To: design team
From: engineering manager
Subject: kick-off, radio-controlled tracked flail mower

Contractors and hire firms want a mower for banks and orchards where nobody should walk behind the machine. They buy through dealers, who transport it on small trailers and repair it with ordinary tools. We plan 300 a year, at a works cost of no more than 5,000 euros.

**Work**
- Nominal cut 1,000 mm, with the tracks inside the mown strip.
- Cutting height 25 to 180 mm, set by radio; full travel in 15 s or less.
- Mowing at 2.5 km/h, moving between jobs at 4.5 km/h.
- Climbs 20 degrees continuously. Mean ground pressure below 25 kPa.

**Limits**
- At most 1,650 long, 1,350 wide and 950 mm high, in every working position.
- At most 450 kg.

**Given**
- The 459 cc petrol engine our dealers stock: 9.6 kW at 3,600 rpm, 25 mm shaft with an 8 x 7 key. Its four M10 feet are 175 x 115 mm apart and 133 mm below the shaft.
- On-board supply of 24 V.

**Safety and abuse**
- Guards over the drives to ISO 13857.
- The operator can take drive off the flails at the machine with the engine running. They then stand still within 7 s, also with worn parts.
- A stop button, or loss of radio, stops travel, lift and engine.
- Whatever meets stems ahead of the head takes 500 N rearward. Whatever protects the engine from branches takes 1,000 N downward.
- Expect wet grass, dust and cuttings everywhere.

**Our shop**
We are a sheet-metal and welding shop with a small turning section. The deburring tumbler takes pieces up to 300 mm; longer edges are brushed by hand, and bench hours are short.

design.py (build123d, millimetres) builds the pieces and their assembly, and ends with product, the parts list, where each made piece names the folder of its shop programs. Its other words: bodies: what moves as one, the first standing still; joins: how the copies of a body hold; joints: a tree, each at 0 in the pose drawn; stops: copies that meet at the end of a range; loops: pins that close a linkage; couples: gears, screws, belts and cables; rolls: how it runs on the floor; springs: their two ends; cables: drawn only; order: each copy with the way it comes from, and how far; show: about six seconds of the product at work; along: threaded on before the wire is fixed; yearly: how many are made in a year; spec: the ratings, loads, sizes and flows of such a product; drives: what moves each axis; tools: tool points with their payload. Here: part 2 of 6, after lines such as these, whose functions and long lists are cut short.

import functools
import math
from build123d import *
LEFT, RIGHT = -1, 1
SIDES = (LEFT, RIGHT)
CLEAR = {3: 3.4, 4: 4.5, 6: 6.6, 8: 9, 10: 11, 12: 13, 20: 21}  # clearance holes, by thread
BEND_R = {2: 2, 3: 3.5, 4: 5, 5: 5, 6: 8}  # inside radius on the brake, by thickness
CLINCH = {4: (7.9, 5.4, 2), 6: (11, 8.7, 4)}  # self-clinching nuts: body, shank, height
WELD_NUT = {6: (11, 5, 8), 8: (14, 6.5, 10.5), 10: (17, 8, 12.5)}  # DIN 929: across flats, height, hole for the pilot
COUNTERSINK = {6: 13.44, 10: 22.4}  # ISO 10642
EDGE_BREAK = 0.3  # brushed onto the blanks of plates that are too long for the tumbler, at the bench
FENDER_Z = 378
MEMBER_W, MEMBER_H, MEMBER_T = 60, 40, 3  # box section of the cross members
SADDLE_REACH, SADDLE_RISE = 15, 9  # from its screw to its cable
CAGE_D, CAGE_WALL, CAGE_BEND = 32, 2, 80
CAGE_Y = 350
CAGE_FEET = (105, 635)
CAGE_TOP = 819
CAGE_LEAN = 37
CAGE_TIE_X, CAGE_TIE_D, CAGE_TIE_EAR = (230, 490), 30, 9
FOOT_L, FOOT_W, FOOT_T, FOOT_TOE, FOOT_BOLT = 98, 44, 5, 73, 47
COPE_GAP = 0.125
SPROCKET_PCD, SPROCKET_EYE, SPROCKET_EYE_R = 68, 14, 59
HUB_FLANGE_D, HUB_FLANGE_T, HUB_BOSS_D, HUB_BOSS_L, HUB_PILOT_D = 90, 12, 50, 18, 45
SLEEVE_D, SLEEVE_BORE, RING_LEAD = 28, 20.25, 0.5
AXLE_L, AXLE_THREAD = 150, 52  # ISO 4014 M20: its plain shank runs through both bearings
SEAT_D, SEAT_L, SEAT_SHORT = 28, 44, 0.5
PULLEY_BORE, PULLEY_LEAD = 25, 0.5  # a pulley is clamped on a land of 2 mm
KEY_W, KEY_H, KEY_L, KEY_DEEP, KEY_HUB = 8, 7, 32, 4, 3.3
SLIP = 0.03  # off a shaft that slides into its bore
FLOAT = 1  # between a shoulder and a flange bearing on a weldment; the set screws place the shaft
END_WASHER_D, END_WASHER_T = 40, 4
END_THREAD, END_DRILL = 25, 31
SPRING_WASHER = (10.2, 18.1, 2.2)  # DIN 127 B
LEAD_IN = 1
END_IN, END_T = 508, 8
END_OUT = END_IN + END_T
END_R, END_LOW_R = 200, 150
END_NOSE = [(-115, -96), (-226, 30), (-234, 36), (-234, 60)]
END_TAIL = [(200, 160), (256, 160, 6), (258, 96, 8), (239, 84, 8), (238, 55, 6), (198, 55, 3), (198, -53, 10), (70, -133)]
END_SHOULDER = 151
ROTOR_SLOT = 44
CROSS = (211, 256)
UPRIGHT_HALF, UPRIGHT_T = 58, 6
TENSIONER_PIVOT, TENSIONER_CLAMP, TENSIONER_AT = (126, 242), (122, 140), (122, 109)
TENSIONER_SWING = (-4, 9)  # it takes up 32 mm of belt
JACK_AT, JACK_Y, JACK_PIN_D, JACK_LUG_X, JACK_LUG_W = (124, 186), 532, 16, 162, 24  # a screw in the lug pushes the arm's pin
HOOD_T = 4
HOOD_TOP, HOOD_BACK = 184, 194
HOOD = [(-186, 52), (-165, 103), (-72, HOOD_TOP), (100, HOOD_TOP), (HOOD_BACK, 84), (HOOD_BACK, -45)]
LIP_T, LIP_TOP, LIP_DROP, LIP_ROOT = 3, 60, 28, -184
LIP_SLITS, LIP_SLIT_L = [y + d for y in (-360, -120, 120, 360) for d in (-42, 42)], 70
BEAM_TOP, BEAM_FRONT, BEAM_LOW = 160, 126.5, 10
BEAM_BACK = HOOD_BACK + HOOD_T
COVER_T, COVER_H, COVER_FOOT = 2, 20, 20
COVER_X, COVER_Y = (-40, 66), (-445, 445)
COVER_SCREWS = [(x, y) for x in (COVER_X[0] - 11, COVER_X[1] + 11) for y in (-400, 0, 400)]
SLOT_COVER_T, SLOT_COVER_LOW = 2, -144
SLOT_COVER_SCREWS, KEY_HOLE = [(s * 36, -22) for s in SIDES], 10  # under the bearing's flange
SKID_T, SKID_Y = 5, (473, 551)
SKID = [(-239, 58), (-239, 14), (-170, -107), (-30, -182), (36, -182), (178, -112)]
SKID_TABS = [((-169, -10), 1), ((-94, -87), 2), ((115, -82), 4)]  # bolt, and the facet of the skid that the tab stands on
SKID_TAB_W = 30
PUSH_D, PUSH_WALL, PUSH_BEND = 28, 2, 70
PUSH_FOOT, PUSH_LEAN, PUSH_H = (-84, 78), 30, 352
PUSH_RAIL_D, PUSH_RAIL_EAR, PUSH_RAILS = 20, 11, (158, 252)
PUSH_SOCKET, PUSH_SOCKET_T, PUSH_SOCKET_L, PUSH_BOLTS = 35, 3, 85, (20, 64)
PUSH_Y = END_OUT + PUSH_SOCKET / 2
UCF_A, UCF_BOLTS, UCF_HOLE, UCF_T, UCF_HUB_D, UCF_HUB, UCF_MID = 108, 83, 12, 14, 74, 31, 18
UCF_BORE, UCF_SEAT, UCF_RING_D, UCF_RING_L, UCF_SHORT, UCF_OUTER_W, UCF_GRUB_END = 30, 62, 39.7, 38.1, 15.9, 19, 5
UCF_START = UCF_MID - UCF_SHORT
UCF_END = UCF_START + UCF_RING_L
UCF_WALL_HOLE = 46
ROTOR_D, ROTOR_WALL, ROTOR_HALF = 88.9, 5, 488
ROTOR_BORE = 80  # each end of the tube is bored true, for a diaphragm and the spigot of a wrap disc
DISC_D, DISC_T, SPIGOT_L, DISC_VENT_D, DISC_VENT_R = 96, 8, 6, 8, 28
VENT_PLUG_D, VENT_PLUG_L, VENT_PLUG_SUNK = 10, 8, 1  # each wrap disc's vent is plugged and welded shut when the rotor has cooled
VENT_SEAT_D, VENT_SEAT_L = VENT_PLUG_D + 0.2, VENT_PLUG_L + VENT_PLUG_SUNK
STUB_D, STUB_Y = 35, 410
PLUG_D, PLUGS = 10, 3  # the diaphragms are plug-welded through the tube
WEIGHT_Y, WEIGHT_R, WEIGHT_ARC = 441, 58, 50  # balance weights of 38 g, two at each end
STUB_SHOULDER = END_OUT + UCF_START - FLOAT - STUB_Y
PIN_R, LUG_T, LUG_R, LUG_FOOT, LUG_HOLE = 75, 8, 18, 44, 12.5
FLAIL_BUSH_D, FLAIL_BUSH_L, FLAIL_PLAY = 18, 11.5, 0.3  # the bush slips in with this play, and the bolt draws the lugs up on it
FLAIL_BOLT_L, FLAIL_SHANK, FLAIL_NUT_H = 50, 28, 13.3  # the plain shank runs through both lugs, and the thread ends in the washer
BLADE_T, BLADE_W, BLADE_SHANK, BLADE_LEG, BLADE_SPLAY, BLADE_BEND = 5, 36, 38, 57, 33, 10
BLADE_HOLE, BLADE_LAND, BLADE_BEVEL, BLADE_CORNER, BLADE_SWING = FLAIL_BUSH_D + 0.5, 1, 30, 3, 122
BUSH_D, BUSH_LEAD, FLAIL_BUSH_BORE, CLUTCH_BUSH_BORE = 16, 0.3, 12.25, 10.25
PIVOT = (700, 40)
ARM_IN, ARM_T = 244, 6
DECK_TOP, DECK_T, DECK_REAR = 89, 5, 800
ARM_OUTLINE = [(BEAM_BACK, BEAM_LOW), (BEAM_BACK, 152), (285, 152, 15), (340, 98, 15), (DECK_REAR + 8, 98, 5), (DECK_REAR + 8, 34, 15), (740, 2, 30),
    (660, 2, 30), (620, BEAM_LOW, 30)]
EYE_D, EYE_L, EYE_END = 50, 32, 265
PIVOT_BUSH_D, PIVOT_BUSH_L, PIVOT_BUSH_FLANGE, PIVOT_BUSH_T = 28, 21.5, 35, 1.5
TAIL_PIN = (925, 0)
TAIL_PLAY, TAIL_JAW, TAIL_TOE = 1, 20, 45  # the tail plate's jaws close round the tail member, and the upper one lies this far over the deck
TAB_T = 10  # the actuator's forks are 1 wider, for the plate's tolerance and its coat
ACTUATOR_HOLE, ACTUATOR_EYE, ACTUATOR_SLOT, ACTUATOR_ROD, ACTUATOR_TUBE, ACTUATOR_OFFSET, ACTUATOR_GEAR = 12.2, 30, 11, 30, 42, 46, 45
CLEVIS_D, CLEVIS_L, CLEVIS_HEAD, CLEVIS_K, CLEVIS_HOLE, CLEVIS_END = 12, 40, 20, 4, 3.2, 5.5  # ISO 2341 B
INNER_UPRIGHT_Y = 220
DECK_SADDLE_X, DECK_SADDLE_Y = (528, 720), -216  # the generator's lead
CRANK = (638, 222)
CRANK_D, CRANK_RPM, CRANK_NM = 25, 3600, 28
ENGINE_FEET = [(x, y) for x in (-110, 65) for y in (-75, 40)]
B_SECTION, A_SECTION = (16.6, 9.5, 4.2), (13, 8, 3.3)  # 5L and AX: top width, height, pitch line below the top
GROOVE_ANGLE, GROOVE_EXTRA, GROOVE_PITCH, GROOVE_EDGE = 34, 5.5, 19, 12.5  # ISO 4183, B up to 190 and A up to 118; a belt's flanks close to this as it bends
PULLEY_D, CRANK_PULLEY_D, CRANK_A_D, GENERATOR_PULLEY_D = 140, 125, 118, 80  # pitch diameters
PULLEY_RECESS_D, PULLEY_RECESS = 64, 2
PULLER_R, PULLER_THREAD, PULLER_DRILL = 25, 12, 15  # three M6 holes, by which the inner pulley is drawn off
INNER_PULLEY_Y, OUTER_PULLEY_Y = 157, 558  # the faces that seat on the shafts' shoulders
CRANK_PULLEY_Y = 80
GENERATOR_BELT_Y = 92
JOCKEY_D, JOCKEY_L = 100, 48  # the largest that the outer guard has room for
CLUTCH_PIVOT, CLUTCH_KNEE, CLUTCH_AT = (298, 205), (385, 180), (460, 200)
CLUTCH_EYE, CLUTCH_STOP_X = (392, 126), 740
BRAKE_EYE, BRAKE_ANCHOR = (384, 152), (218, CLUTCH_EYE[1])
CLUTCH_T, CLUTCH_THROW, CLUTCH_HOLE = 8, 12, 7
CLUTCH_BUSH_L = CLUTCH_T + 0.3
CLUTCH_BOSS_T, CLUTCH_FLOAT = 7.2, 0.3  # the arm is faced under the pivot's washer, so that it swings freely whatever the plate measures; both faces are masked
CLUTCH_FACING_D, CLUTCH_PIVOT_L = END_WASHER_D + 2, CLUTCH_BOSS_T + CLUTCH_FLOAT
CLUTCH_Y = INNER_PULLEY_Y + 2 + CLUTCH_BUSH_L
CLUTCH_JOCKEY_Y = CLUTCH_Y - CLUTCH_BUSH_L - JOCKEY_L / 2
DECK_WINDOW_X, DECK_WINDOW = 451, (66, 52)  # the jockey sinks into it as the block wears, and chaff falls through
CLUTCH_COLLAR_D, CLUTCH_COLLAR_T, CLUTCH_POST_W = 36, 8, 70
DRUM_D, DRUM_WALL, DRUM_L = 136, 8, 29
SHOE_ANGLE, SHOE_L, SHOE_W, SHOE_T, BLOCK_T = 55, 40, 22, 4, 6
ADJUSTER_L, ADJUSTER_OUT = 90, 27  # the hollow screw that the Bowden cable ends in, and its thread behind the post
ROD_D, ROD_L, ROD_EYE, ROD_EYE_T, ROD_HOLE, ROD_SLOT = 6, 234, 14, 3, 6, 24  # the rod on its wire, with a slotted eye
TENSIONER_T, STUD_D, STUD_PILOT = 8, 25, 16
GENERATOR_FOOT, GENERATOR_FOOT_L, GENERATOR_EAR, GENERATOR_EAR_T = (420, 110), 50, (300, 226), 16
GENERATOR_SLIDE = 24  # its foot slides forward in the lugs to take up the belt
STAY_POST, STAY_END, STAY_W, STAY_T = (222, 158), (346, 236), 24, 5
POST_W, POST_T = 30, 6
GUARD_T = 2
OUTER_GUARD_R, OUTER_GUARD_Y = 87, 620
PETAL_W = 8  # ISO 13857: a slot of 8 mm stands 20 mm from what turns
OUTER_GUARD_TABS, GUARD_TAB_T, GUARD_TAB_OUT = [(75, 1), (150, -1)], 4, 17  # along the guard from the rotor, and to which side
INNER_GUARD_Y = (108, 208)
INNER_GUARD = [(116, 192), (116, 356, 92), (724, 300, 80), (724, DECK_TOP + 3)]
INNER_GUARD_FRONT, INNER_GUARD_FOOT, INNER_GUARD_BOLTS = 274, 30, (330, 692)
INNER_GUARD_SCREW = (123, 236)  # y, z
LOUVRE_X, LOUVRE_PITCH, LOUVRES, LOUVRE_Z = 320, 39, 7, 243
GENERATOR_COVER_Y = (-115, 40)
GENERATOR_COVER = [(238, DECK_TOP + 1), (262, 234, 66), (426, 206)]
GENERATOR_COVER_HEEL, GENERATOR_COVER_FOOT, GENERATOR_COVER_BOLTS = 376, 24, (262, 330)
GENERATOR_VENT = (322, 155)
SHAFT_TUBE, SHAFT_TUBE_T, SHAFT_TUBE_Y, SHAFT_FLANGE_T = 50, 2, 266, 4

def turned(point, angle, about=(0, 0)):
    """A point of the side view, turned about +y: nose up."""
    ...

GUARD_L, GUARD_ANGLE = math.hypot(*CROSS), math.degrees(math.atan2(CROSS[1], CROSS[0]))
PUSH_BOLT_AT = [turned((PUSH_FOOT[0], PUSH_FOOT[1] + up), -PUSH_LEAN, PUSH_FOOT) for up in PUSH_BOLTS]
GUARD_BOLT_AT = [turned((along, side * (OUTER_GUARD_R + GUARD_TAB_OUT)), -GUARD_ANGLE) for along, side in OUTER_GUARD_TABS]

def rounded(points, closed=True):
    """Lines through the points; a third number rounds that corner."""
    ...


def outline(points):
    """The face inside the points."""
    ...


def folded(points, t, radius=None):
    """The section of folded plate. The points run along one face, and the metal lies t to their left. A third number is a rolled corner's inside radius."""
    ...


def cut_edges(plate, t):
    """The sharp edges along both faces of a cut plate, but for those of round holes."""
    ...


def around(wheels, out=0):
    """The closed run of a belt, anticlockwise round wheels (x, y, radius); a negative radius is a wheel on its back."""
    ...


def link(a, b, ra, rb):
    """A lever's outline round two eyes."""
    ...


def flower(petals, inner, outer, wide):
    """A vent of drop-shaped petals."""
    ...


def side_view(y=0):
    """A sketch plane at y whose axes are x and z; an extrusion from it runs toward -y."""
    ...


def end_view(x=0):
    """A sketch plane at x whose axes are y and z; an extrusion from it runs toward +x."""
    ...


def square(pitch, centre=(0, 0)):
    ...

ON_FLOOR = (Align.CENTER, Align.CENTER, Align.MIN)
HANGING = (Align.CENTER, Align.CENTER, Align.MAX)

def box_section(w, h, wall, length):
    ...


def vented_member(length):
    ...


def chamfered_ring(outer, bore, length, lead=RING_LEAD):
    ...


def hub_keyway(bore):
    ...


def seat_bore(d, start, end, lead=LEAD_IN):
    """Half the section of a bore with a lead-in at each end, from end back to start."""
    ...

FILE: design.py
HUB_FACE = HUB_BOSS_L + HUB_FLANGE_T


def make_sprocket_hub():
    boss, flange, pilot = HUB_BOSS_D / 2, HUB_FLANGE_D / 2, HUB_PILOT_D / 2
    with BuildPart() as hub:
        with BuildSketch(Plane.XZ):
            add(outline([(boss - LEAD_IN, 0), (boss, LEAD_IN), (boss, HUB_BOSS_L), (flange, HUB_BOSS_L), (flange, HUB_FACE), (pilot, HUB_FACE),
                (pilot, SEAT_L - LEAD_IN), (pilot - LEAD_IN, SEAT_L), *seat_bore(SEAT_D, 0, SEAT_L)]))
        revolve(axis=Axis.Z)
        extrude(hub_keyway(SEAT_D), SEAT_L, mode=Mode.SUBTRACT)
        with PolarLocations(SPROCKET_PCD / 2, 4, 45):
            Hole(5)
    return hub.part


def make_end_washer():
    with BuildPart() as washer:
        Cylinder(END_WASHER_D / 2, END_WASHER_T, align=ON_FLOOR)
        Hole(CLEAR[10] / 2)
    return washer.part


# ---------------------------------------------------------------- cage and push bar

CAGE_BASE = FENDER_Z + FOOT_T / 2
CAGE_PATH = [(CAGE_FEET[0], CAGE_BASE), (CAGE_FEET[0] + CAGE_LEAN, CAGE_TOP, CAGE_BEND), (CAGE_FEET[1] - CAGE_LEAN, CAGE_TOP, CAGE_BEND), (CAGE_FEET[1], CAGE_BASE)]
PUSH_PATH = [(-PUSH_Y, 0), (-PUSH_Y, PUSH_H, PUSH_BEND), (PUSH_Y, PUSH_H, PUSH_BEND), (PUSH_Y, 0)]


def bent_tube(path, d, wall):
    line = Wire(rounded(path, closed=False))
    with BuildPart() as tube:
        with BuildSketch(Plane(line @ 0, z_dir=line % 0)):
            Circle(d / 2)
            Circle(d / 2 - wall, mode=Mode.SUBTRACT)
        sweep(path=line)
    return tube.part


def make_cage_hoop():
    return bent_tube(CAGE_PATH, CAGE_D, CAGE_WALL)


def coped_tube(d, wall, half, ear, onto):
    """A tube along x between two others, of diameter onto, that stand along z at -half and half."""
    with BuildPart() as tube:
        with BuildSketch(end_view()):
            Circle(d / 2)
            Circle(d / 2 - wall, mode=Mode.SUBTRACT)
        extrude(amount=half - ear, both=True)
        with Locations((-half, 0), (half, 0)):
            Cylinder(onto / 2 + COPE_GAP, 2 * d, mode=Mode.SUBTRACT)
        with Locations((half / 2, 0, -d / 2)):
            Cylinder(2, 4 * wall, mode=Mode.SUBTRACT)  # vent
    return tube.part


def make_cage_tie():
    return coped_tube(CAGE_TIE_D, CAGE_WALL, CAGE_Y, CAGE_TIE_EAR, CAGE_D)


def make_cage_foot():
    with BuildPart() as foot:
        with BuildSketch():
            with Locations((FOOT_L / 2 - FOOT_TOE, 0)):
                RectangleRounded(FOOT_L, FOOT_W, 4)
            Circle(CAGE_D / 2 + 0.4, mode=Mode.SUBTRACT)
            with Locations((-FOOT_BOLT, 0)):
                Circle(CLEAR[10] / 2, mode=Mode.SUBTRACT)
        extrude(amount=FOOT_T)
    return foot.part


def make_push_bar():
    with BuildPart() as bar:
        add(bent_tube(PUSH_PATH, PUSH_D, PUSH_WALL))
        with BuildSketch(end_view()):
            with Locations(*[(up, 0) for up in PUSH_BOLTS]):
                Circle(CLEAR[8] / 2)
        extrude(amount=PUSH_Y + PUSH_D, both=True, mode=Mode.SUBTRACT)
    return bar.part


def make_push_rail():
    return coped_tube(PUSH_RAIL_D, PUSH_WALL, PUSH_Y, PUSH_RAIL_EAR, PUSH_D)


def make_push_socket():
    with BuildPart() as socket:
        add(box_section(PUSH_SOCKET, PUSH_SOCKET, PUSH_SOCKET_T, PUSH_SOCKET_L))
        with BuildSketch(side_view()):
            with Locations(*[(0, up) for up in PUSH_BOLTS]):
                Circle(CLEAR[8] / 2)
        extrude(amount=PUSH_SOCKET, both=True, mode=Mode.SUBTRACT)
    return socket.part


# ---------------------------------------------------------------- hood


def end_plate(crown):
    """An end plate's outline; crown is its edge from the top of the front arc, round the rear and down to the low arc."""
    nose = END_NOSE[-1][1]
    brow = (-math.sqrt(END_R**2 - nose**2), nose)
    with BuildSketch() as plate:
        with BuildLine():
            add(rounded([*END_NOSE, brow], closed=False))
            RadiusArc(brow, (0, END_R), END_R)
            add(rounded([(0, END_R), *crown], closed=False))
            RadiusArc(END_TAIL[-1], END_NOSE[0], END_LOW_R)
        make_face()
        with Locations((0, -END_R / 2)):
            SlotCenterToCenter(END_R, ROTOR_SLOT, rotation=90, mode=Mode.SUBTRACT)
        with Locations(*PUSH_BOLT_AT):
            Circle(4, mode=Mode.SUBTRACT)
    return plate.sketch


def sunk_seats(side):
    """By thread: the skid's and the bearing's screws are sunk in an end plate's inner face, clear of the last flail, and the slot cover's in its outer face."""
    spots = {10: (side, [at for at, _ in SKID_TABS] + square(UCF_BOLTS)), 6: (-side, SLOT_COVER_SCREWS)}
    return {d: [Location((x, -way * END_T / 2, z), (90 * way, 0, 0)) for x, z in points] for d, (way, points) in spots.items()}


def make_end_plate_left(brushed=True):
    with BuildPart() as plate:
        with BuildSketch(side_view()):
            add(end_plate([(END_SHOULDER, END_R, 5), *END_TAIL]))
        extrude(amount=END_T / 2, both=True)
        for d, seats in sunk_seats(LEFT).items():
            with Locations(*seats):
                CounterSinkHole(CLEAR[d] / 2, COUNTERSINK[d] / 2, counter_sink_angle=90)
        if brushed:
            chamfer(cut_edges(plate, END_T), EDGE_BREAK)
    return plate.part


def cross_bearing_holes():
    with BuildSketch() as holes:
        with Locations(CROSS):
            Circle(UCF_WALL_HOLE / 2)
        with Locations(*square(UCF_BOLTS, CROSS)):
            Circle(CLEAR[10] / 2)
    return holes.sketch


UPRIGHT_FRONT, UPRIGHT_REAR, UPRIGHT_TOP = CROSS[0] - UPRIGHT_HALF, CROSS[0] + UPRIGHT_HALF, CROSS[1] + UPRIGHT_HALF


def make_end_plate_right(brushed=True):
    crown = [(UPRIGHT_REAR, END_R), (UPRIGHT_REAR, 180, 20), *END_TAIL[2:]]
    with BuildPart() as plate:
        with BuildSketch(side_view()):
            add(end_plate(crown))
            add(link((CROSS[0] / 2, CROSS[1] / 2), CROSS, OUTER_GUARD_R, OUTER_GUARD_R))  # it closes the outer guard's back
            add(cross_bearing_holes(), mode=Mode.SUBTRACT)
            with Locations(TENSIONER_PIVOT, TENSIONER_CLAMP, *GUARD_BOLT_AT):
                Circle(4, mode=Mode.SUBTRACT)
        extrude(amount=END_T / 2, both=True)
        for d, seats in sunk_seats(RIGHT).items():
            with Locations(*seats):
                CounterSinkHole(CLEAR[d] / 2, COUNTERSINK[d] / 2, counter_sink_angle=90)
        if brushed:
            chamfer(cut_edges(plate, END_T), EDGE_BREAK)
    return plate.part


def make_hood(brushed=True):
    with BuildPart() as hood:
        with BuildSketch(side_view()):
            add(folded(HOOD, -HOOD_T))
        extrude(amount=END_IN, both=True)
        with Locations(*[(x, y, HOOD_TOP) for x, y in COVER_SCREWS]):
            Hole(WELD_NUT[6][2] / 2, HOOD_T)
        if brushed:
            chamfer(cut_edges(hood, HOOD_T), EDGE_BREAK)
    return hood.part


def make_front_lip(brushed=True):
    front = END_NOSE[-1][0]
    with BuildPart() as lip:
        with BuildSketch(side_view()):
            add(folded([(front, LIP_TOP - LIP_DROP), (front, LIP_TOP), (LIP_ROOT, LIP_TOP)], -LIP_T))
        extrude(amount=END_IN, both=True)
        with BuildSketch(Plane.XY.offset(LIP_TOP)):
            with Locations(*[(LIP_ROOT - 16, y) for y in LIP_SLITS]):
                SlotOverall(LIP_SLIT_L, LIP_T, rotation=90)
        extrude(amount=-LIP_T, mode=Mode.SUBTRACT)
        if brushed:
            chamfer(cut_edges(lip, LIP_T), EDGE_BREAK)
    return lip.part


def make_hood_beam(brushed=True):
    with BuildPart() as beam:
        with BuildSketch(side_view()):
            add(folded([(BEAM_FRONT, BEAM_TOP), (BEAM_BACK, BEAM_TOP), (BEAM_BACK, BEAM_LOW)], -HOOD_T))
        extrude(amount=END_IN, both=True)
        with BuildSketch(end_view(BEAM_BACK)):
            with Locations(*[(s * 380, 105) for s in SIDES]):
                Circle(4)  # vents
        extrude(amount=-HOOD_T, mode=Mode.SUBTRACT)
        if brushed:
            chamfer(cut_edges(beam, HOOD_T), EDGE_BREAK)
    return beam.part


def make_top_cover(brushed=True):
    (front, rear), foot, top = COVER_X, HOOD_TOP + COVER_T, HOOD_TOP + COVER_H
    with BuildPart() as cover:
        with BuildSketch(side_view(COVER_Y[1])):
            add(folded([(front - COVER_FOOT, foot), (front, foot), (front, top), (rear, top), (rear, foot), (rear + COVER_FOOT, foot)], -COVER_T))
        extrude(amount=COVER_Y[1] - COVER_Y[0])
        with Locations(*[(x, y, foot) for x, y in COVER_SCREWS]):
            Hole(CLEAR[6] / 2, COVER_T)
        if brushed:
            chamfer(cut_edges(cover, COVER_T), EDGE_BREAK)
    return cover.part


def make_top_cover_end():
    front, rear, top, r = COVER_X[0] + COVER_T, COVER_X[1] - COVER_T, HOOD_TOP + COVER_H - COVER_T, BEND_R[COVER_T]
    with BuildPart() as end:
        with BuildSketch(side_view()):
            add(outline([(front, HOOD_TOP + 1), (rear, HOOD_TOP + 1), (rear, top, r), (front, top, r)]))
        extrude(amount=COVER_T / 2, both=True)
    return end.part


def make_slot_cover():
    half = UCF_A / 2
    with BuildPart() as cover:
        with BuildSketch(side_view()):
            add(outline([(-half, SLOT_COVER_LOW + 6, 8), (0, SLOT_COVER_LOW - 4, 120), (half, SLOT_COVER_LOW + 6, 8), (half, half, 8), (-half, half, 8)]))
            Circle(STUB_D / 2 + 2, mode=Mode.SUBTRACT)
            with Locations(*square(UCF_BOLTS)):  # for the key that holds the bearing's screws
                Circle(KEY_HOLE / 2, mode=Mode.SUBTRACT)
            with Locations(*SLOT_COVER_SCREWS):
                Circle(CLINCH[6][1] / 2, mode=Mode.SUBTRACT)
        extrude(amount=SLOT_COVER_T / 2, both=True)
    return cover.part


def make_skid(brushed=True):
    with BuildPart() as skid:
        with BuildSketch(side_view()):
            add(folded(SKID, SKID_T, 10))
        extrude(amount=(SKID_Y[1] - SKID_Y[0]) / 2, both=True)
        if brushed:
            chamfer(cut_edges(skid, SKID_T), EDGE_BREAK)
    return skid.part


def skid_tab_stand(k):
    """A tab's height from the skid's inner face to its bolt, and the slope of that facet."""
    bolt, facet = SKID_TABS[k]
    a, b = SKID[facet], SKID[facet + 1]
    slope = math.atan2(b[1] - a[1], b[0] - a[0])
    return (bolt[1] - a[1]) * math.cos(slope) - (bolt[0] - a[0]) * math.sin(slope) - SKID_T, math.degrees(slope)


def skid_tab(k):
    high, half = skid_tab_stand(k)[0], SKID_TAB_W / 2
    with BuildPart() as tab:
        with BuildSketch(side_view()):
            add(outline([(-half, -high), (half, -high), (half, 18, 3), (-half, 18, 3)]))
            Circle(CLEAR[10] / 2, mode=Mode.SUBTRACT)
        extrude(amount=SKID_T / 2, both=True)
    return tab.part


def make_skid_tab_front():
    return skid_tab(0)


def make_skid_tab_middle():
    return skid_tab(1)


def make_skid_tab_rear():
    return skid_tab(2)


# ---------------------------------------------------------------- cradle


def make_cradle_arm(brushed=True):
    with BuildPart() as arm:
        with BuildSketch(side_view()):
            add(outline(ARM_OUTLINE))
            with Locations(PIVOT):
                Circle(EYE_D / 2 + 0.15, mode=Mode.SUBTRACT)
        extrude(amount=ARM_T / 2, both=True)
        if brushed:
            chamfer(cut_edges(arm, ARM_T), EDGE_BREAK)
    return arm.part


def make_cradle_eye():
    return chamfered_ring(EYE_D, PIVOT_BUSH_D, EYE_L, LEAD_IN)


INNER_GUARD_BOLT_Y = INNER_GUARD_Y[1] + GUARD_T + INNER_GUARD_FOOT / 2 + 2
GENERATOR_COVER_BOLT_Y = GENERATOR_COVER_Y[0] - GUARD_T - GENERATOR_COVER_FOOT / 2 - 2
DECK_M8 = [(x, INNER_GUARD_BOLT_Y) for x in INNER_GUARD_BOLTS] + [(x, GENERATOR_COVER_BOLT_Y) for x in GENERATOR_COVER_BOLTS]
DECK_SADDLES = [(x, DECK_SADDLE_Y + SADDLE_REACH) for x in DECK_SADDLE_X]


def make_deck(brushed=True):
    with BuildPart() as deck:
        with BuildSketch(Plane.XY.offset(DECK_TOP)):
            add(outline([(BEAM_BACK, -ARM_IN), (DECK_REAR, -ARM_IN), (DECK_REAR, ARM_IN), (BEAM_BACK, ARM_IN)]))
            with Locations(*[(CRANK[0] + x, y) for x, y in ENGINE_FEET]):
                SlotCenterToCenter(20, CLEAR[10], mode=Mode.SUBTRACT)  # the engine slides to suit the belts
            with Locations(*DECK_M8):
                Circle(WELD_NUT[8][2] / 2, mode=Mode.SUBTRACT)
            with Locations(*DECK_SADDLES):
                Circle(CLEAR[6] / 2, mode=Mode.SUBTRACT)
            with Locations((DECK_WINDOW_X, CLUTCH_JOCKEY_Y)):
                RectangleRounded(*DECK_WINDOW, 4, mode=Mode.SUBTRACT)
        extrude(amount=-DECK_T)
        if brushed:
            chamfer(cut_edges(deck, DECK_T), EDGE_BREAK)
    return deck.part


def make_tail_member():
    return vented_member(2 * ARM_IN)


TAIL_MEMBER_AT = (DECK_REAR - MEMBER_W / 2, DECK_TOP - DECK_T - MEMBER_H / 2)


def make_tail_plate():
    x, z = TAIL_PIN
    deck, over = DECK_TOP - DECK_T, DECK_TOP + TAIL_PLAY
    under, front, toe = deck - MEMBER_H, DECK_REAR - MEMBER_W - TAIL_PLAY, DECK_REAR - TAIL_TOE
    with BuildPart() as plate:  # fillet-welded on both faces, to three walls of the tail member and to both sides of the deck
        with BuildSketch(side_view()):
            add(outline([(front - TAIL_JAW, deck), (front, deck), (front, under), (DECK_REAR, under), (DECK_REAR, over), (toe, over), (toe, over + 5),
                (DECK_REAR, over + TAIL_JAW, 20), (x - 28, z + 13, 10), (x + 16, z + 13, 10), (x + 16, z - 22, 12), (DECK_REAR + 20, z - 22, 30),
                (front - TAIL_JAW, under - TAIL_JAW, 20)]))
            with Locations(TAIL_PIN):
                Circle(ACTUATOR_HOLE / 2 + 0.1, mode=Mode.SUBTRACT)
        extrude(amount=TAB_T / 2, both=True)
    return plate.part


def make_inner_upright():
    with BuildPart() as upright:
        with BuildSketch(side_view()):
            add(outline([(UPRIGHT_FRONT, BEAM_TOP), (BEAM_BACK, BEAM_TOP), (BEAM_BACK, DECK_TOP + 8), (BEAM_BACK + 8, DECK_TOP), (UPRIGHT_REAR, DECK_TOP),
                (UPRIGHT_REAR, UPRIGHT_TOP, 12), (UPRIGHT_FRONT, UPRIGHT_TOP, 12)]))
            add(cross_bearing_holes(), mode=Mode.SUBTRACT)
        extrude(amount=UPRIGHT_T / 2, both=True)
    return upright.part


def deck_post(high):
    """A lug that stands on the deck, about its hole."""
    with BuildPart() as post:
        with BuildSketch(side_view()):
            add(outline([(-POST_W / 2, -high), (POST_W / 2, -high), (POST_W / 2, POST_W / 2, 12), (-POST_W / 2, POST_W / 2, 12)]))
            Circle(CLEAR[10] / 2, mode=Mode.SUBTRACT)
        extrude(amount=POST_T / 2, both=True)
    return post.part


def make_deck_lug():
    return deck_post(CLUTCH_EYE[1] - DECK_TOP)

def make_generator_lug():
    high, front, rear = GENERATOR_FOOT[1] - DECK_TOP, -GENERATOR_SLIDE - POST_W / 2, POST_W / 2
    with BuildPart() as lug:
        with BuildSketch(side_view()):
            add(outline([(front, -high), (rear, -high), (rear, POST_W / 2, 12), (front, POST_W / 2, 12)]))
            with Locations((-GENERATOR_SLIDE / 2, 0)):
                SlotCenterToCenter(GENERATOR_SLIDE, CLEAR[10], mode=Mode.SUBTRACT)
        extrude(amount=POST_T / 2, both=True)
    return lug.part


def make_clutch_post():
    high, foot, head = CLUTCH_PIVOT[1] - DECK_TOP, CLUTCH_POST_W / 2, CLUTCH_COLLAR_D / 2
    with BuildPart() as post:
        with BuildSketch(side_view()):
            add(outline([(-foot, -high), (foot, -high), (head, head, 14), (-head, head, 14)]))
            Circle(CLEAR[10] / 2, mode=Mode.SUBTRACT)
        extrude(amount=POST_T / 2, both=True)
    return post.part


def make_deck_post():
    return deck_post(STAY_POST[1] - DECK_TOP)


def make_guard_post():
    x, (y, z) = INNER_GUARD[0][0] + GUARD_T, INNER_GUARD_SCREW
    with BuildPart() as post:
        with BuildSketch(side_view(y)):
            add(folded([(x, z + 14), (x, BEAM_TOP), (x + 45, BEAM_TOP)], POST_T))
        extrude(amount=POST_W / 2, both=True)
        with BuildSketch(end_view(x)):
            with Locations(INNER_GUARD_SCREW):
                Circle(WELD_NUT[8][2] / 2)
        extrude(amount=POST_T, mode=Mode.SUBTRACT)
    return post.part


# ---------------------------------------------------------------- rotor


PLUG_SEATS = [Location((0, 0, s * (STUB_Y + DISC_T / 2)), (0, 0, k * 360 / PLUGS)) * Location((0, ROTOR_D / 2, 0), (-90, 0, 0)) for s in SIDES for k in range(PLUGS)]


def make_rotor_tube():
    bore = ROTOR_BORE / 2
    seat = [(0, STUB_Y), (bore, STUB_Y), (bore, ROTOR_HALF - RING_LEAD), (bore + RING_LEAD, ROTOR_HALF), (0, ROTOR_HALF)]
    with BuildPart() as tube:
        Cylinder(ROTOR_D / 2, 2 * ROTOR_HALF)
        Cylinder(ROTOR_D / 2 - ROTOR_WALL, 2 * ROTOR_HALF, mode=Mode.SUBTRACT)
        with BuildSketch(Plane.XZ):
            for s in SIDES:
                add(outline([(r, s * z) for r, z in seat]))
        revolve(axis=Axis.Z, mode=Mode.SUBTRACT)
        with Locations(*PLUG_SEATS):
            Hole(PLUG_D / 2, 2 * ROTOR_WALL)
    return tube.part


def vented(disc):
    with BuildPart() as part:
        add(disc)
        with Locations((0, DISC_VENT_R)):
            Hole(DISC_VENT_D / 2)
    return part.part


def make_wrap_disc():
    rim, spigot = DISC_D / 2, (ROTOR_BORE - SLIP) / 2
    seat = VENT_SEAT_D / 2
    with BuildPart() as disc:
        add(vented(turned_part([(spigot - RING_LEAD, -SPIGOT_L), (spigot, RING_LEAD - SPIGOT_L), (spigot, 0), (rim, 0), (rim, DISC_T - RING_LEAD),
            (rim - RING_LEAD, DISC_T), *seat_bore(STUB_D, -SPIGOT_L, DISC_T, RING_LEAD)])))
        with Locations((0, DISC_VENT_R, DISC_T - VENT_SEAT_L)):  # the plug lies on the cone that the drill leaves
            Cylinder(seat, VENT_SEAT_L, align=ON_FLOOR, mode=Mode.SUBTRACT)
            Cone(0, seat, seat / math.tan(math.radians(59)), align=HANGING, mode=Mode.SUBTRACT)
    return disc.part


def make_vent_plug():
    with BuildPart() as plug:
        Cylinder(VENT_PLUG_D / 2, VENT_PLUG_L, align=ON_FLOOR)
    return plug.part


def make_rotor_diaphragm():
    return vented(chamfered_ring(ROTOR_BORE - SLIP, STUB_D, DISC_T, BUSH_LEAD))


def make_balance_weight():
    with BuildPart() as weight:  # about the rotor's axis, pointing down
        with BuildSketch(side_view()):
            add(outline([(0, 0), *[turned((0, -2 * WEIGHT_R), s * WEIGHT_ARC / 2) for s in SIDES]]))
            Circle(WEIGHT_R, mode=Mode.INTERSECT)
            Circle(ROTOR_D / 2, mode=Mode.SUBTRACT)
        extrude(amount=LUG_T / 2, both=True)
    return weight.part


def shaft_keyway(d, middle):
    """What a key seat takes out of a shaft along z, on its +x side."""
    with BuildPart() as seat:
        with BuildSketch(end_view(d / 2 - KEY_DEEP)):
            with Locations((0, middle)):
                SlotOverall(KEY_L, KEY_W, rotation=90)
        extrude(amount=2 * KEY_DEEP)
    return seat.part


def end_hole():
    """Half the section of the tapped hole for an end bolt, down from z = 0."""
    return [(5, 0), (5, -END_THREAD), (4.25, -END_THREAD), (4.25, -END_DRILL), (0, -END_DRILL - 2.55)]


def pulley_seat(shoulder):
    """Half the section of a shaft's end, from the journal's shoulder outward."""
    seat, end = (PULLEY_BORE - SLIP) / 2, shoulder + SEAT_L - SEAT_SHORT - PULLEY_RECESS
    return [((UCF_BORE - SLIP) / 2, shoulder), (seat, shoulder), (seat, end - LEAD_IN), (seat - LEAD_IN, end), *[(r, end + z) for r, z in end_hole()]]


KEY_MIDDLE = 21  # from a seat's shoulder
STUB_L = END_OUT + UCF_END + 2 - STUB_Y
STUB_ROOT = [(0, 0), ((STUB_D - SLIP) / 2 - LEAD_IN, 0), ((STUB_D - SLIP) / 2, LEAD_IN), ((STUB_D - SLIP) / 2, STUB_SHOULDER)]


def make_stub_left():
    journal = (UCF_BORE - SLIP) / 2
    with BuildPart() as stub:
        with BuildSketch(Plane.XZ):
            add(outline([*STUB_ROOT, (journal, STUB_SHOULDER), (journal, STUB_L - LEAD_IN),
                (journal - LEAD_IN, STUB_L), (0, STUB_L)]))
        revolve(axis=Axis.Z)
    return stub.part


def make_stub_right():
    shoulder = OUTER_PULLEY_Y - STUB_Y
    with BuildPart() as stub:
        with BuildSketch(Plane.XZ):
            add(outline([*STUB_ROOT, ((UCF_BORE - SLIP) / 2, STUB_SHOULDER), *pulley_seat(shoulder)]))
        revolve(axis=Axis.Z)
        add(shaft_keyway(PULLEY_BORE, shoulder + KEY_MIDDLE), mode=Mode.SUBTRACT)
    return stub.part


def make_flail_lug():
    with BuildPart() as lug:  # about the rotor's axis, pointing down
        with BuildSketch(side_view()):
            add(outline([(-LUG_FOOT / 2, -30), (LUG_FOOT / 2, -30), (LUG_R, -PIN_R), (-LUG_R, -PIN_R)]))
            with Locations((0, -PIN_R)):
                Circle(LUG_R)
                Circle(LUG_HOLE / 2, mode=Mode.SUBTRACT)
            Circle(ROTOR_D / 2, mode=Mode.SUBTRACT)
        extrude(amount=LUG_T / 2, both=True)
    return lug.part


def make_flail_bush():
    return chamfered_ring(FLAIL_BUSH_D, FLAIL_BUSH_BORE, FLAIL_BUSH_L, BUSH_LEAD)


BLADE_KNEE = Location((0, 0, BLADE_T), (0, -BLADE_SPLAY, 0))  # the shank's back, which lies on its twin


def make_blade():
    """Half a Y flail. The cutting leg lies along +x on z = 0, and the shank falls away behind it."""
    half, shank = BLADE_W / 2, BLADE_SHANK + BLADE_W / 2
    with BuildPart() as blade:
        with BuildSketch(side_view()):
            add(folded([turned((-shank, BLADE_T), -BLADE_SPLAY, (0, BLADE_T)), (0, BLADE_T), (BLADE_LEG, BLADE_T)], -BLADE_T, BLADE_BEND))
        extrude(amount=half, both=True)
        fillet(blade.edges().filter_by(Axis.Z).group_by(Axis.X)[-1], BLADE_CORNER)
        with BuildSketch(Plane(BLADE_KNEE)):
            with Locations((-BLADE_SHANK - half, 0)):
                Rectangle(BLADE_W, 2 * BLADE_W)
            with Locations((-BLADE_SHANK, 0)):
                Circle(half, mode=Mode.SUBTRACT)
                Circle(BLADE_HOLE / 2)
        extrude(amount=2 * BLADE_T, both=True, mode=Mode.SUBTRACT)
    return blade.part


def make_flail_blade():
    half, rise = BLADE_W / 2, math.tan(math.radians(BLADE_BEVEL))
    with BuildPart() as blade:
        add(make_blade())
        with BuildSketch(end_view()):  # both edges are ground, so that a worn blade can be turned
            for s in SIDES:
                add(outline([(s * (half + 1), BLADE_LAND - rise), (s * (half + 1), 2 * BLADE_T), (s * (half - (2 * BLADE_T - BLADE_LAND) / rise), 2 * BLADE_T)]))
        extrude(amount=BLADE_LEG + 1, both=True, mode=Mode.SUBTRACT)
    return blade.part


# ---------------------------------------------------------------- belt drives


def groove(pitch_d, at, section=B_SECTION, rim=None):
    """Half the section of a V groove, by rising z; a deep groove runs on to the rim."""
    wide, high, above = section
    top, slope = pitch_d / 2 + above, math.tan(math.radians(GROOVE_ANGLE / 2))
    rim, root = rim or top, top - high - GROOVE_EXTRA
    mouth, floor = [wide / 2 + (r - top) * slope for r in (rim, root)]
    return [(rim, at - mouth), (root, at - floor), (root, at + floor), (rim, at + mouth)]


GROOVES = (GROOVE_EDGE, GROOVE_EDGE + GROOVE_PITCH)
CRANK_PULLEY_L = INNER_PULLEY_Y - CRANK_PULLEY_Y
CRANK_GROOVES = [(CRANK_PULLEY_L - at) for at in GROOVES[::-1]]
CRANK_RIM = CRANK_PULLEY_D / 2 + B_SECTION[2]
PULLERS = [at * Pos(0, 0, SEAT_L - PULLEY_RECESS) for at in PolarLocations(PULLER_R, 3, 90)]


def make_pulley():
    rim, face = PULLEY_D / 2 + B_SECTION[2], SEAT_L - PULLEY_RECESS
    with BuildPart() as pulley:
        with BuildSketch(Plane.XZ):
            add(outline([(rim - LEAD_IN, 0), (rim, LEAD_IN), *[p for at in GROOVES for p in groove(PULLEY_D, at)], (rim, SEAT_L - LEAD_IN),
                (rim - LEAD_IN, SEAT_L), (PULLEY_RECESS_D / 2, SEAT_L), (PULLEY_RECESS_D / 2, face), *seat_bore(PULLEY_BORE, 0, face, PULLEY_LEAD)]))
        revolve(axis=Axis.Z)
        extrude(hub_keyway(PULLEY_BORE), SEAT_L, mode=Mode.SUBTRACT)
    return pulley.part


def make_brake_pulley():
    drum = DRUM_D / 2
    with BuildPart() as pulley:
        add(make_pulley())
        with BuildSketch(Plane.XZ):  # the drum
            add(outline([(drum - DRUM_WALL, 0), (drum - DRUM_WALL, -DRUM_L), (drum - LEAD_IN, -DRUM_L), (drum, LEAD_IN - DRUM_L), (drum, 0)]))
        revolve(axis=Axis.Z)
        with Locations(*PULLERS):
            CounterBoreHole(2.5, 3, PULLER_THREAD, PULLER_DRILL)
    return pulley.part


def make_crank_pulley():
    rim = CRANK_RIM
    grooves = groove(CRANK_A_D, GENERATOR_BELT_Y - CRANK_PULLEY_Y, A_SECTION, rim) + [p for at in CRANK_GROOVES for p in groove(CRANK_PULLEY_D, at)]
    with BuildPart() as pulley:
        with BuildSketch(Plane.XZ):
            add(outline([(rim - LEAD_IN, 0), (rim, LEAD_IN), *grooves, (rim, CRANK_PULLEY_L - LEAD_IN), (rim - LEAD_IN, CRANK_PULLEY_L),
                *seat_bore(CRANK_D, 0, CRANK_PULLEY_L, PULLEY_LEAD)]))
        revolve(axis=Axis.Z)
        extrude(hub_keyway(CRANK_D), CRANK_PULLEY_L, mode=Mode.SUBTRACT)
    return pulley.part


CROSS_D = 32
CROSS_L = OUTER_PULLEY_Y - INNER_PULLEY_Y  # between the pulleys' shoulders; the inner one is z = 0
CROSS_SHOULDERS = (INNER_UPRIGHT_Y + UCF_END + FLOAT - INNER_PULLEY_Y, END_OUT + UCF_START - FLOAT - INNER_PULLEY_Y)


def make_cross_shaft():
    journal = (UCF_BORE - SLIP) / 2
    middle = [(journal, CROSS_SHOULDERS[0]), (CROSS_D / 2, CROSS_SHOULDERS[0]), (CROSS_D / 2, CROSS_SHOULDERS[1]), (journal, CROSS_SHOULDERS[1])]
    with BuildPart() as shaft:
        with BuildSketch(Plane.XZ):
            add(outline([(r, -z) for r, z in pulley_seat(0)[::-1]] + middle + pulley_seat(CROSS_L)))
        revolve(axis=Axis.Z)
        for at in (-KEY_MIDDLE, CROSS_L + KEY_MIDDLE):
            add(shaft_keyway(PULLEY_BORE, at), mode=Mode.SUBTRACT)
    return shaft.part


SHAFT_TUBE_L = END_IN - SHAFT_FLANGE_T - SHAFT_TUBE_Y


def make_shaft_tube():
    return box_section(SHAFT_TUBE, SHAFT_TUBE, SHAFT_TUBE_T, SHAFT_TUBE_L)


def make_shaft_tube_flange():
    with BuildPart() as flange:
        with BuildSketch():
            RectangleRounded(UCF_A, UCF_A, 10)
            Circle(CROSS_D / 2 + 4, mode=Mode.SUBTRACT)
            with Locations(*square(UCF_BOLTS)):
                Circle(CLEAR[10] / 2, mode=Mode.SUBTRACT)
        extrude(amount=SHAFT_FLANGE_T)
    return flange.part


def make_tensioner_arm():
    swing = [turned(TENSIONER_CLAMP, angle, TENSIONER_PIVOT) for angle in (-TENSIONER_SWING[1], 0, -TENSIONER_SWING[0])]
    with BuildPart() as arm:
        with BuildSketch(side_view()):
            add(Face(around([(*TENSIONER_PIVOT, 14), (*swing[2], 15), (*TENSIONER_AT, 19), (*swing[0], 15)])))
            SlotArc(Edge.make_three_point_arc(*swing), CLEAR[8], mode=Mode.SUBTRACT)
            with Locations(TENSIONER_PIVOT):
                Circle(CLEAR[8] / 2, mode=Mode.SUBTRACT)
            with Locations(TENSIONER_AT):
                Circle(STUD_PILOT / 2 + 0.1, mode=Mode.SUBTRACT)
            with Locations(JACK_AT):
                Circle(JACK_PIN_D / 2 + 0.15, mode=Mode.SUBTRACT)
        extrude(amount=TENSIONER_T / 2, both=True)
    return arm.part


JACK_PIN_L = JACK_Y + JACK_PIN_D / 2 - END_OUT - 1


def make_jack_pin():
    with BuildPart() as pin:
        Cylinder(JACK_PIN_D / 2, JACK_PIN_L, align=ON_FLOOR)
    return pin.part


def make_jack_lug():
    foot, half = END_OUT - JACK_Y, JACK_LUG_W / 2
    with BuildPart() as lug:
        with BuildSketch(end_view()):
            add(outline([(foot, -half), (14, -half, 6), (14, half, 6), (foot, half)]))
            Circle(5, mode=Mode.SUBTRACT)
        extrude(amount=TENSIONER_T / 2, both=True)
    return lug.part


STUD_L = OUTER_PULLEY_Y - (JOCKEY_L - SEAT_L) / 2 - END_OUT - TENSIONER_T
STUD_THREAD, STUD_DRILL = 16, 22


def make_tensioner_stud():
    pilot, r = STUD_PILOT / 2, STUD_D / 2
    with BuildPart() as stud:
        with BuildSketch(Plane.XZ):
            add(outline([(0, 1 - TENSIONER_T), (pilot - LEAD_IN, 1 - TENSIONER_T), (pilot, 1 + LEAD_IN - TENSIONER_T), (pilot, 0), (r, 0),
                (r, STUD_L - LEAD_IN), (r - LEAD_IN, STUD_L), (5, STUD_L), (5, STUD_L - STUD_THREAD), (4.25, STUD_L - STUD_THREAD), (4.25, STUD_L - STUD_DRILL),
                    (0, STUD_L - STUD_DRILL - 2.55)]))
        revolve(axis=Axis.Z)
    return stud.part


# The brake shoe's frame: about the drum's axis while the brake is on, with x toward the shoe
SHOE_AT = Location((CLUTCH_PIVOT[0], 0, CLUTCH_PIVOT[1]), (0, -CLUTCH_THROW, 0)) * Location((CROSS[0] - CLUTCH_PIVOT[0], 0, CROSS[1] - CLUTCH_PIVOT[1]), (0, SHOE_ANGLE, 0))
SHOE_FACE = DRUM_D / 2 + BLOCK_T


def make_clutch_arm(faced=True):
    back, half = SHOE_FACE + SHOE_T, SHOE_L / 2 - 2
    heel = [(SHOE_AT * Pos(x, 0, z)).position for x, z in ((back, 2 * half), (back, -half), (back + 12, -half), (back + 28, 2 * half))]
    with BuildPart() as arm:
        with BuildSketch(side_view()):
            add(link(CLUTCH_PIVOT, CLUTCH_KNEE, 17, 16))
            add(link(CLUTCH_KNEE, CLUTCH_AT, 16, 15))
            add(link(CLUTCH_KNEE, CLUTCH_EYE, 15, 10))
            add(outline([(at.X, at.Z) for at in heel]))
            with Locations(CLUTCH_PIVOT):
                Circle(BUSH_D / 2 + 0.15, mode=Mode.SUBTRACT)
            with Locations(CLUTCH_AT):
                Circle(CLEAR[10] / 2, mode=Mode.SUBTRACT)
            with Locations(CLUTCH_EYE, BRAKE_EYE):
                Circle(CLUTCH_HOLE / 2, mode=Mode.SUBTRACT)
        extrude(amount=CLUTCH_T / 2, both=True)
        if faced:
            with BuildSketch(side_view(CLUTCH_T / 2 - CLUTCH_BOSS_T)):
                with Locations(CLUTCH_PIVOT):
                    Circle(CLUTCH_FACING_D / 2)
            extrude(amount=CLUTCH_T - CLUTCH_BOSS_T, mode=Mode.SUBTRACT)
    return arm.part


def make_brake_shoe():
    with BuildPart() as shoe:
        with BuildSketch(end_view(SHOE_FACE)):
            RectangleRounded(SHOE_W, SHOE_L, 2)
        extrude(amount=SHOE_T)
    return shoe.part


def make_brake_block():
    with BuildPart() as pad:  # bedded to the drum
        with BuildSketch(end_view(SHOE_FACE)):
            RectangleRounded(SHOE_W, SHOE_L, 2)
        extrude(amount=-2 * BLOCK_T)
        Cylinder(DRUM_D / 2, 2 * SHOE_W, rotation=(90, 0, 0), mode=Mode.SUBTRACT)
    return pad.part


def make_clutch_pivot():
    r, collar, end = BUSH_D / 2, CLUTCH_COLLAR_D / 2, CLUTCH_PIVOT_L
    return turned_part([(collar - BUSH_LEAD, -CLUTCH_COLLAR_T), (collar, BUSH_LEAD - CLUTCH_COLLAR_T), (collar, 0), (r, 0), (r, end - BUSH_LEAD),
        (r - BUSH_LEAD, end), *seat_bore(CLUTCH_BUSH_BORE, -CLUTCH_COLLAR_T, end, BUSH_LEAD)])


def make_clutch_bush():
    return chamfered_ring(BUSH_D, CLUTCH_BUSH_BORE, CLUTCH_BUSH_L, BUSH_LEAD)


def make_generator_stay():
    bow = Edge.make_three_point_arc(STAY_POST, GENERATOR_EAR, STAY_END)
    with BuildPart() as stay:
        with BuildSketch(side_view()):
            SlotArc(bow, STAY_W)
            SlotArc(bow.trim(0.2, 1), CLEAR[8], mode=Mode.SUBTRACT)
            with Locations(STAY_POST):
                Circle(CLEAR[10] / 2, mode=Mode.SUBTRACT)
        extrude(amount=STAY_T / 2, both=True)
    return stay.part


# ---------------------------------------------------------------- guards

GUARD_HOLE_D, GUARD_HOLE_AT, GUARD_HOLE_Y = 20, 45, 25


def make_outer_guard_face(brushed=True):
    with BuildPart() as face:  # about the middle of its length
        with BuildSketch(side_view()):
            SlotCenterToCenter(GUARD_L, 2 * OUTER_GUARD_R)
            for x in (-GUARD_L / 2, 0, GUARD_L / 2):
                with Locations(Location((x, 0), -GUARD_ANGLE)):
                    add(flower(6, 24, 58, PETAL_W), mode=Mode.SUBTRACT)
                    Circle(PETAL_W / 2, mode=Mode.SUBTRACT)
        extrude(amount=GUARD_T / 2, both=True)
        if brushed:
            chamfer(cut_edges(face, GUARD_T), EDGE_BREAK)
    return face.part


def guard_band():
    with BuildPart() as band:  # one half of the outer guard's rim, with its back edge on y = 0
        with BuildSketch(side_view()):
            add(Face(around([(-GUARD_L / 2, 0, OUTER_GUARD_R), (GUARD_L / 2, 0, OUTER_GUARD_R)])))
            add(Face(around([(-GUARD_L / 2, 0, OUTER_GUARD_R), (GUARD_L / 2, 0, OUTER_GUARD_R)], -GUARD_T)), mode=Mode.SUBTRACT)
            Rectangle(GUARD_L, GUARD_L, align=(Align.MIN, Align.CENTER), mode=Mode.SUBTRACT)
        extrude(amount=END_OUT - OUTER_GUARD_Y)
    return band.part


def make_outer_guard_top():
    return guard_band()


def make_outer_guard_bottom():
    with BuildPart() as band:
        add(guard_band())
        with Locations((GUARD_HOLE_AT - GUARD_L / 2, GUARD_HOLE_Y, OUTER_GUARD_R)):
            Hole(GUARD_HOLE_D / 2, 2 * GUARD_T)  # for the grease gun
    return band.part


def make_guard_plug():
    with BuildPart() as plug:  # it snaps into the grease gun's hole from outside
        Cylinder(GUARD_HOLE_D / 2 + 2.5, 2, align=ON_FLOOR)
        Cylinder(GUARD_HOLE_D / 2, GUARD_T, align=HANGING)
        with Locations((0, 0, -GUARD_T)):
            Cylinder(GUARD_HOLE_D / 2 + 1.2, 2, align=HANGING)
    return plug.part


def make_guard_tab():
    with BuildPart() as tab:
        with BuildSketch(side_view()):
            add(outline([(-14, -GUARD_TAB_OUT), (14, -GUARD_TAB_OUT), (14, 12, 10), (-14, 12, 10)]))
            Circle(CLEAR[8] / 2, mode=Mode.SUBTRACT)
        extrude(amount=GUARD_TAB_T / 2, both=True)
    return tab.part


def make_inner_guard_band(brushed=True):
    with BuildPart() as band:
        with BuildSketch(side_view(INNER_GUARD_Y[1])):
            add(folded(INNER_GUARD, -GUARD_T))
        extrude(amount=INNER_GUARD_Y[1] - INNER_GUARD_Y[0])
        with BuildSketch(end_view(INNER_GUARD[0][0])):
            with Locations(INNER_GUARD_SCREW):
                Circle(CLEAR[8] / 2)
        extrude(amount=GUARD_T, mode=Mode.SUBTRACT)
        with BuildSketch(end_view(INNER_GUARD[-1][0])):  # it drops over the cable's adjuster
            with Locations((CLUTCH_Y + CLUTCH_T / 2, DECK_TOP)):
                SlotCenterToCenter(2 * (CLUTCH_EYE[1] - DECK_TOP), CLEAR[12], rotation=90)
        extrude(amount=-GUARD_T, mode=Mode.SUBTRACT)
        if brushed:
            chamfer(cut_edges(band, GUARD_T), EDGE_BREAK)
    return band.part


def standing_plate(y, foot, top, span):
    """Guard sheet that stands on the deck with one face at y, and a foot that runs out from the other."""
    way = math.copysign(1, foot)
    with BuildPart() as plate:
        with BuildSketch(end_view(span[0])):
            add(folded([(y, top), (y, DECK_TOP), (y + way * GUARD_T + foot, DECK_TOP)], way * GUARD_T))
        extrude(amount=span[1] - span[0])
    return plate.part


def make_inner_guard_side(brushed=True):
    rear = INNER_GUARD[-1][0]
    edge = [(p[0], p[1], p[2] + GUARD_T) for p in INNER_GUARD[1:3]]
    with BuildPart() as side:
        add(standing_plate(INNER_GUARD_Y[1], INNER_GUARD_FOOT, edge[0][1], (INNER_GUARD_FRONT, rear)))
        with BuildSketch(side_view()):
            add(outline([(INNER_GUARD[0][0], DECK_TOP), *edge, (rear, DECK_TOP)]))
            for k in range(LOUVRES):
                x, z = LOUVRE_X + k * LOUVRE_PITCH, LOUVRE_Z - 2 * k
                add(link((x + 3, z + 15), (x + 22, z + 36), PETAL_W / 2, PETAL_W / 2), mode=Mode.SUBTRACT)
                add(link((x + 3, z - 15), (x + 35, z - 48), PETAL_W / 2, PETAL_W / 2), mode=Mode.SUBTRACT)
            with Locations(CRANK):
                add(flower(6, 16, 46, PETAL_W), mode=Mode.SUBTRACT)
        extrude(amount=-ARM_IN, mode=Mode.INTERSECT)
        with Locations(*[(x, INNER_GUARD_BOLT_Y, DECK_TOP + GUARD_T) for x in INNER_GUARD_BOLTS]):
            Hole(CLEAR[8] / 2, GUARD_T)
        if brushed:
            chamfer(cut_edges(side, GUARD_T), EDGE_BREAK)
    return side.part


def make_generator_cover_band():
    with BuildPart() as band:
        with BuildSketch(side_view(GENERATOR_COVER_Y[1])):
            add(folded(GENERATOR_COVER, -GUARD_T))
        extrude(amount=GENERATOR_COVER_Y[1] - GENERATOR_COVER_Y[0])
    return band.part


def make_generator_cover_face():
    toe, crown, tip = GENERATOR_COVER
    with BuildPart() as face:
        add(standing_plate(GENERATOR_COVER_Y[0], -GENERATOR_COVER_FOOT, crown[1], (toe[0], tip[0])))
        with BuildSketch(side_view()):
            add(outline([(toe[0] + 2, DECK_TOP), (toe[0] + 2, DECK_TOP + 13), (crown[0], crown[1], crown[2] + GUARD_T), tip, (tip[0] - 10, 140, 40),
                (GENERATOR_COVER_HEEL, DECK_TOP + 13), (GENERATOR_COVER_HEEL, DECK_TOP)]))
            with Locations(GENERATOR_VENT):
                add(flower(7, 10, 42, PETAL_W), mode=Mode.SUBTRACT)
                Circle(3, mode=Mode.SUBTRACT)
        extrude(amount=ARM_IN, mode=Mode.INTERSECT)
        with Locations(*[(x, GENERATOR_COVER_BOLT_Y, DECK_TOP + GUARD_T) for x in GENERATOR_COVER_BOLTS]):
            Hole(CLEAR[8] / 2, GUARD_T)
    return face.part


# ---------------------------------------------------------------- standard parts

HEXAGON = {4: (7, 2.8, 3.2, 5), 6: (10, 4, 5.2, 7), 8: (13, 5.3, 6.8, 9.2), 10: (16, 6.4, 8.4, 11.4), 12: (18, 7.5, 10.8, 14.4), 20: (30, 12.5, 18, 24)}  # across flats; height of head, nut, lock nut
WASHER = {6: (6.4, 12, 1.6), 8: (8.4, 16, 1.6), 10: (10.5, 20, 2), 12: (13, 24, 2.5)}
ROUND_HEAD = {3: (5.6, 2.4), 4: (8, 3.1), 6: (10.5, 3.3)}


def hexagon(flats, high):
    corner, edge = flats / math.sqrt(3), 0.06 * flats
    with BuildPart() as head:
        with BuildSketch():
            RegularPolygon(corner, 6)
        extrude(amount=high)
        with BuildSketch(Plane.XZ):
            add(outline([(0, 0), (corner + 0.1, 0), (corner + 0.1, high - edge), (flats / 2 - 0.1, high), (0, high)]))
        revolve(axis=Axis.Z, mode=Mode.INTERSECT)
    return head.part


def shank(d, length):
    with BuildPart() as rod:
        Cylinder(d / 2, length, align=HANGING)
        chamfer(rod.edges().group_by(Axis.Z)[0], 0.6)
    return rod.part


def make_bolt(d, length):
    with BuildPart() as bolt:
        add(hexagon(*HEXAGON[d][:2]))
        add(shank(d, length))
    return bolt.part


def make_axle_bolt():
    with BuildPart() as bolt:
        add(make_bolt(20, AXLE_L))
        with Locations((0, 0, AXLE_THREAD - AXLE_L)):
            add(chamfered_ring(24, 20 - 2 * SLIP, AXLE_L - AXLE_THREAD, 0.01), mode=Mode.SUBTRACT)  # the plain shank carries the bearings
    return bolt.part


def make_flail_bolt():
    with BuildPart() as bolt:
        add(make_bolt(12, FLAIL_BOLT_L))
        with Locations((0, 0, -FLAIL_SHANK)):
            add(plain_ring(12 - 2 * SLIP, 14, FLAIL_SHANK), mode=Mode.SUBTRACT)  # the plain shank bears in lugs and bush
    return bolt.part


def make_screw(d, length):
    """ISO 7045 pan head to M4, ISO 7380 button head above."""
    across, high = ROUND_HEAD[d]
    with BuildPart() as screw:
        with BuildSketch(Plane.XZ):
            add(outline([(0, 0), (across / 2, 0), (across / 2, 0.55 * high, 0.5 * high), (0.25 * across, high), (0, high)]))
        revolve(axis=Axis.Z)
        add(shank(d, length))
        with BuildSketch(Plane.XY.offset(high)):
            if d > 4:
                RegularPolygon(0.36 * d, 6)
            else:
                Rectangle(d, 0.2 * d)
                Rectangle(0.2 * d, d)
        extrude(amount=-0.6 * high, mode=Mode.SUBTRACT)
    return screw.part


def make_countersunk_screw(d, length):
    deep = (COUNTERSINK[d] - d) / 2
    with BuildPart() as screw:
        Cone(d / 2, COUNTERSINK[d] / 2, deep, align=HANGING)
        add(shank(d, length))
        with BuildSketch():
            RegularPolygon(0.36 * d, 6)
        extrude(amount=-0.6 * deep, mode=Mode.SUBTRACT)
    return screw.part


def make_set_screw():
    with BuildPart() as screw:
        add(shank(6, 6))
        with BuildSketch():
            RegularPolygon(math.sqrt(3), 6)
        extrude(amount=-2.5, mode=Mode.SUBTRACT)
    return screw.part


def make_nut(d, lock=False, overall=None):
    flats, _, high, locked = HEXAGON[d]
    with BuildPart() as nut:
        add(hexagon(flats, high))
        if lock:
            with Locations((0, 0, high)):
                Cone(0.47 * flats, 0.4 * flats, (overall or locked) - high, align=ON_FLOOR)
        Hole(d / 2)
    return nut.part


def make_weld_nut(d):
    flats, high, hole = WELD_NUT[d]
    with BuildPart() as nut:
        add(hexagon(flats, high - 1))
        Cylinder(hole / 2 - 0.05, 1, align=HANGING)
        Hole(d / 2)
    return nut.part


def make_clevis_pin():
    with BuildPart() as pin:
        add(shank(CLEVIS_D, CLEVIS_L))
        Cylinder(CLEVIS_HEAD / 2, CLEVIS_K, align=ON_FLOOR)
        chamfer(pin.edges().group_by(Axis.Z)[-1], 1)
        with Locations(Location((0, 0, CLEVIS_END - CLEVIS_L), (90, 0, 0))):
            Cylinder(CLEVIS_HOLE / 2, 2 * CLEVIS_D, mode=Mode.SUBTRACT)
    return pin.part


SPLIT_D, SPLIT_L, SPLIT_EYE, SPLIT_EYE_H, SPLIT_OPEN, SPLIT_STRAIGHT = 2.8, 20, 5.6, 6.4, 60, 9.8  # ISO 1234 3.2 x 20, pushed home and opened


def make_split_pin():
    """Its eye stands on z = 0, and its legs are bent apart behind the clevis pin."""
    gap, turn = 0.03, math.radians(SPLIT_OPEN)
    r, high = (SPLIT_EYE - SPLIT_D) / 2 + gap, SPLIT_EYE_H - SPLIT_EYE / 2
    foot = (high**2 + gap**2 - r**2) / (2 * (r - gap))
    x, z = (foot + gap) * r / (foot + r), foot * high / (foot + r)
    with BuildPart() as pin:
        for side, length in ((1, SPLIT_L + CLEVIS_HOLE), (-1, SPLIT_L)):
            with BuildSketch() as wire:
                Circle(SPLIT_D / 2)
                with Locations((side * (gap - SPLIT_D), 0)):
                    Rectangle(2 * SPLIT_D, 2 * SPLIT_D, mode=Mode.SUBTRACT)
            knee = (side * (gap + SPLIT_D * (1 - math.cos(turn))), -SPLIT_STRAIGHT - SPLIT_D * math.sin(turn))
            with BuildLine(Plane.XZ) as leg:
                Line((side * gap, 0), (side * gap, -SPLIT_STRAIGHT))
                bend = TangentArc((side * gap, -SPLIT_STRAIGHT), knee, tangent=(0, -1))
                Line(knee, bend @ 1 + (bend % 1) * (length - SPLIT_STRAIGHT - SPLIT_D * turn))
            sweep(wire.sketch, path=leg.line)
        with BuildLine(Plane.XZ) as eye:
            neck = TangentArc((-gap, 0), (-x, z), tangent=(0, 1))
            loop = TangentArc((-x, z), (x, z), tangent=neck % 1)
            TangentArc((x, z), (gap, 0), tangent=loop % 1)
        sweep(wire.sketch, path=eye.line)
    return pin.part


def plain_ring(bore, outer, high):
    with BuildPart() as ring:
        Cylinder(outer / 2, high, align=ON_FLOOR)
        Hole(bore / 2)
    return ring.part


def make_washer(d):
    return plain_ring(*WASHER[d])


def make_spring_washer():
    _, outer, high = SPRING_WASHER
    with BuildPart() as washer:  # pressed flat
        add(plain_ring(*SPRING_WASHER))
        with Locations(Location((outer / 2, 0, high / 2), (30, 0, 0))):
            Box(outer / 2, 0.5, 4 * high, mode=Mode.SUBTRACT)
    return washer.part


def make_cable_adjuster():
    with BuildPart() as adjuster:
        add(make_bolt(10, ADJUSTER_L))
        Hole(ROD_D / 2 + 0.1)
    return adjuster.part


def make_cable_rod():
    with BuildPart() as rod:  # from the front end of its slot, along z
        with Locations((0, 0, ROD_L)):
            Cylinder(ROD_D / 2, ROD_L - ROD_SLOT - ROD_EYE / 2 + 1, align=HANGING)
        with BuildSketch(side_view()):
            with Locations((0, ROD_SLOT / 2)):
                SlotCenterToCenter(ROD_SLOT, ROD_EYE, rotation=90)
                SlotCenterToCenter(ROD_SLOT, ROD_HOLE, rotation=90, mode=Mode.SUBTRACT)
        extrude(amount=ROD_EYE_T / 2, both=True)
    return rod.part
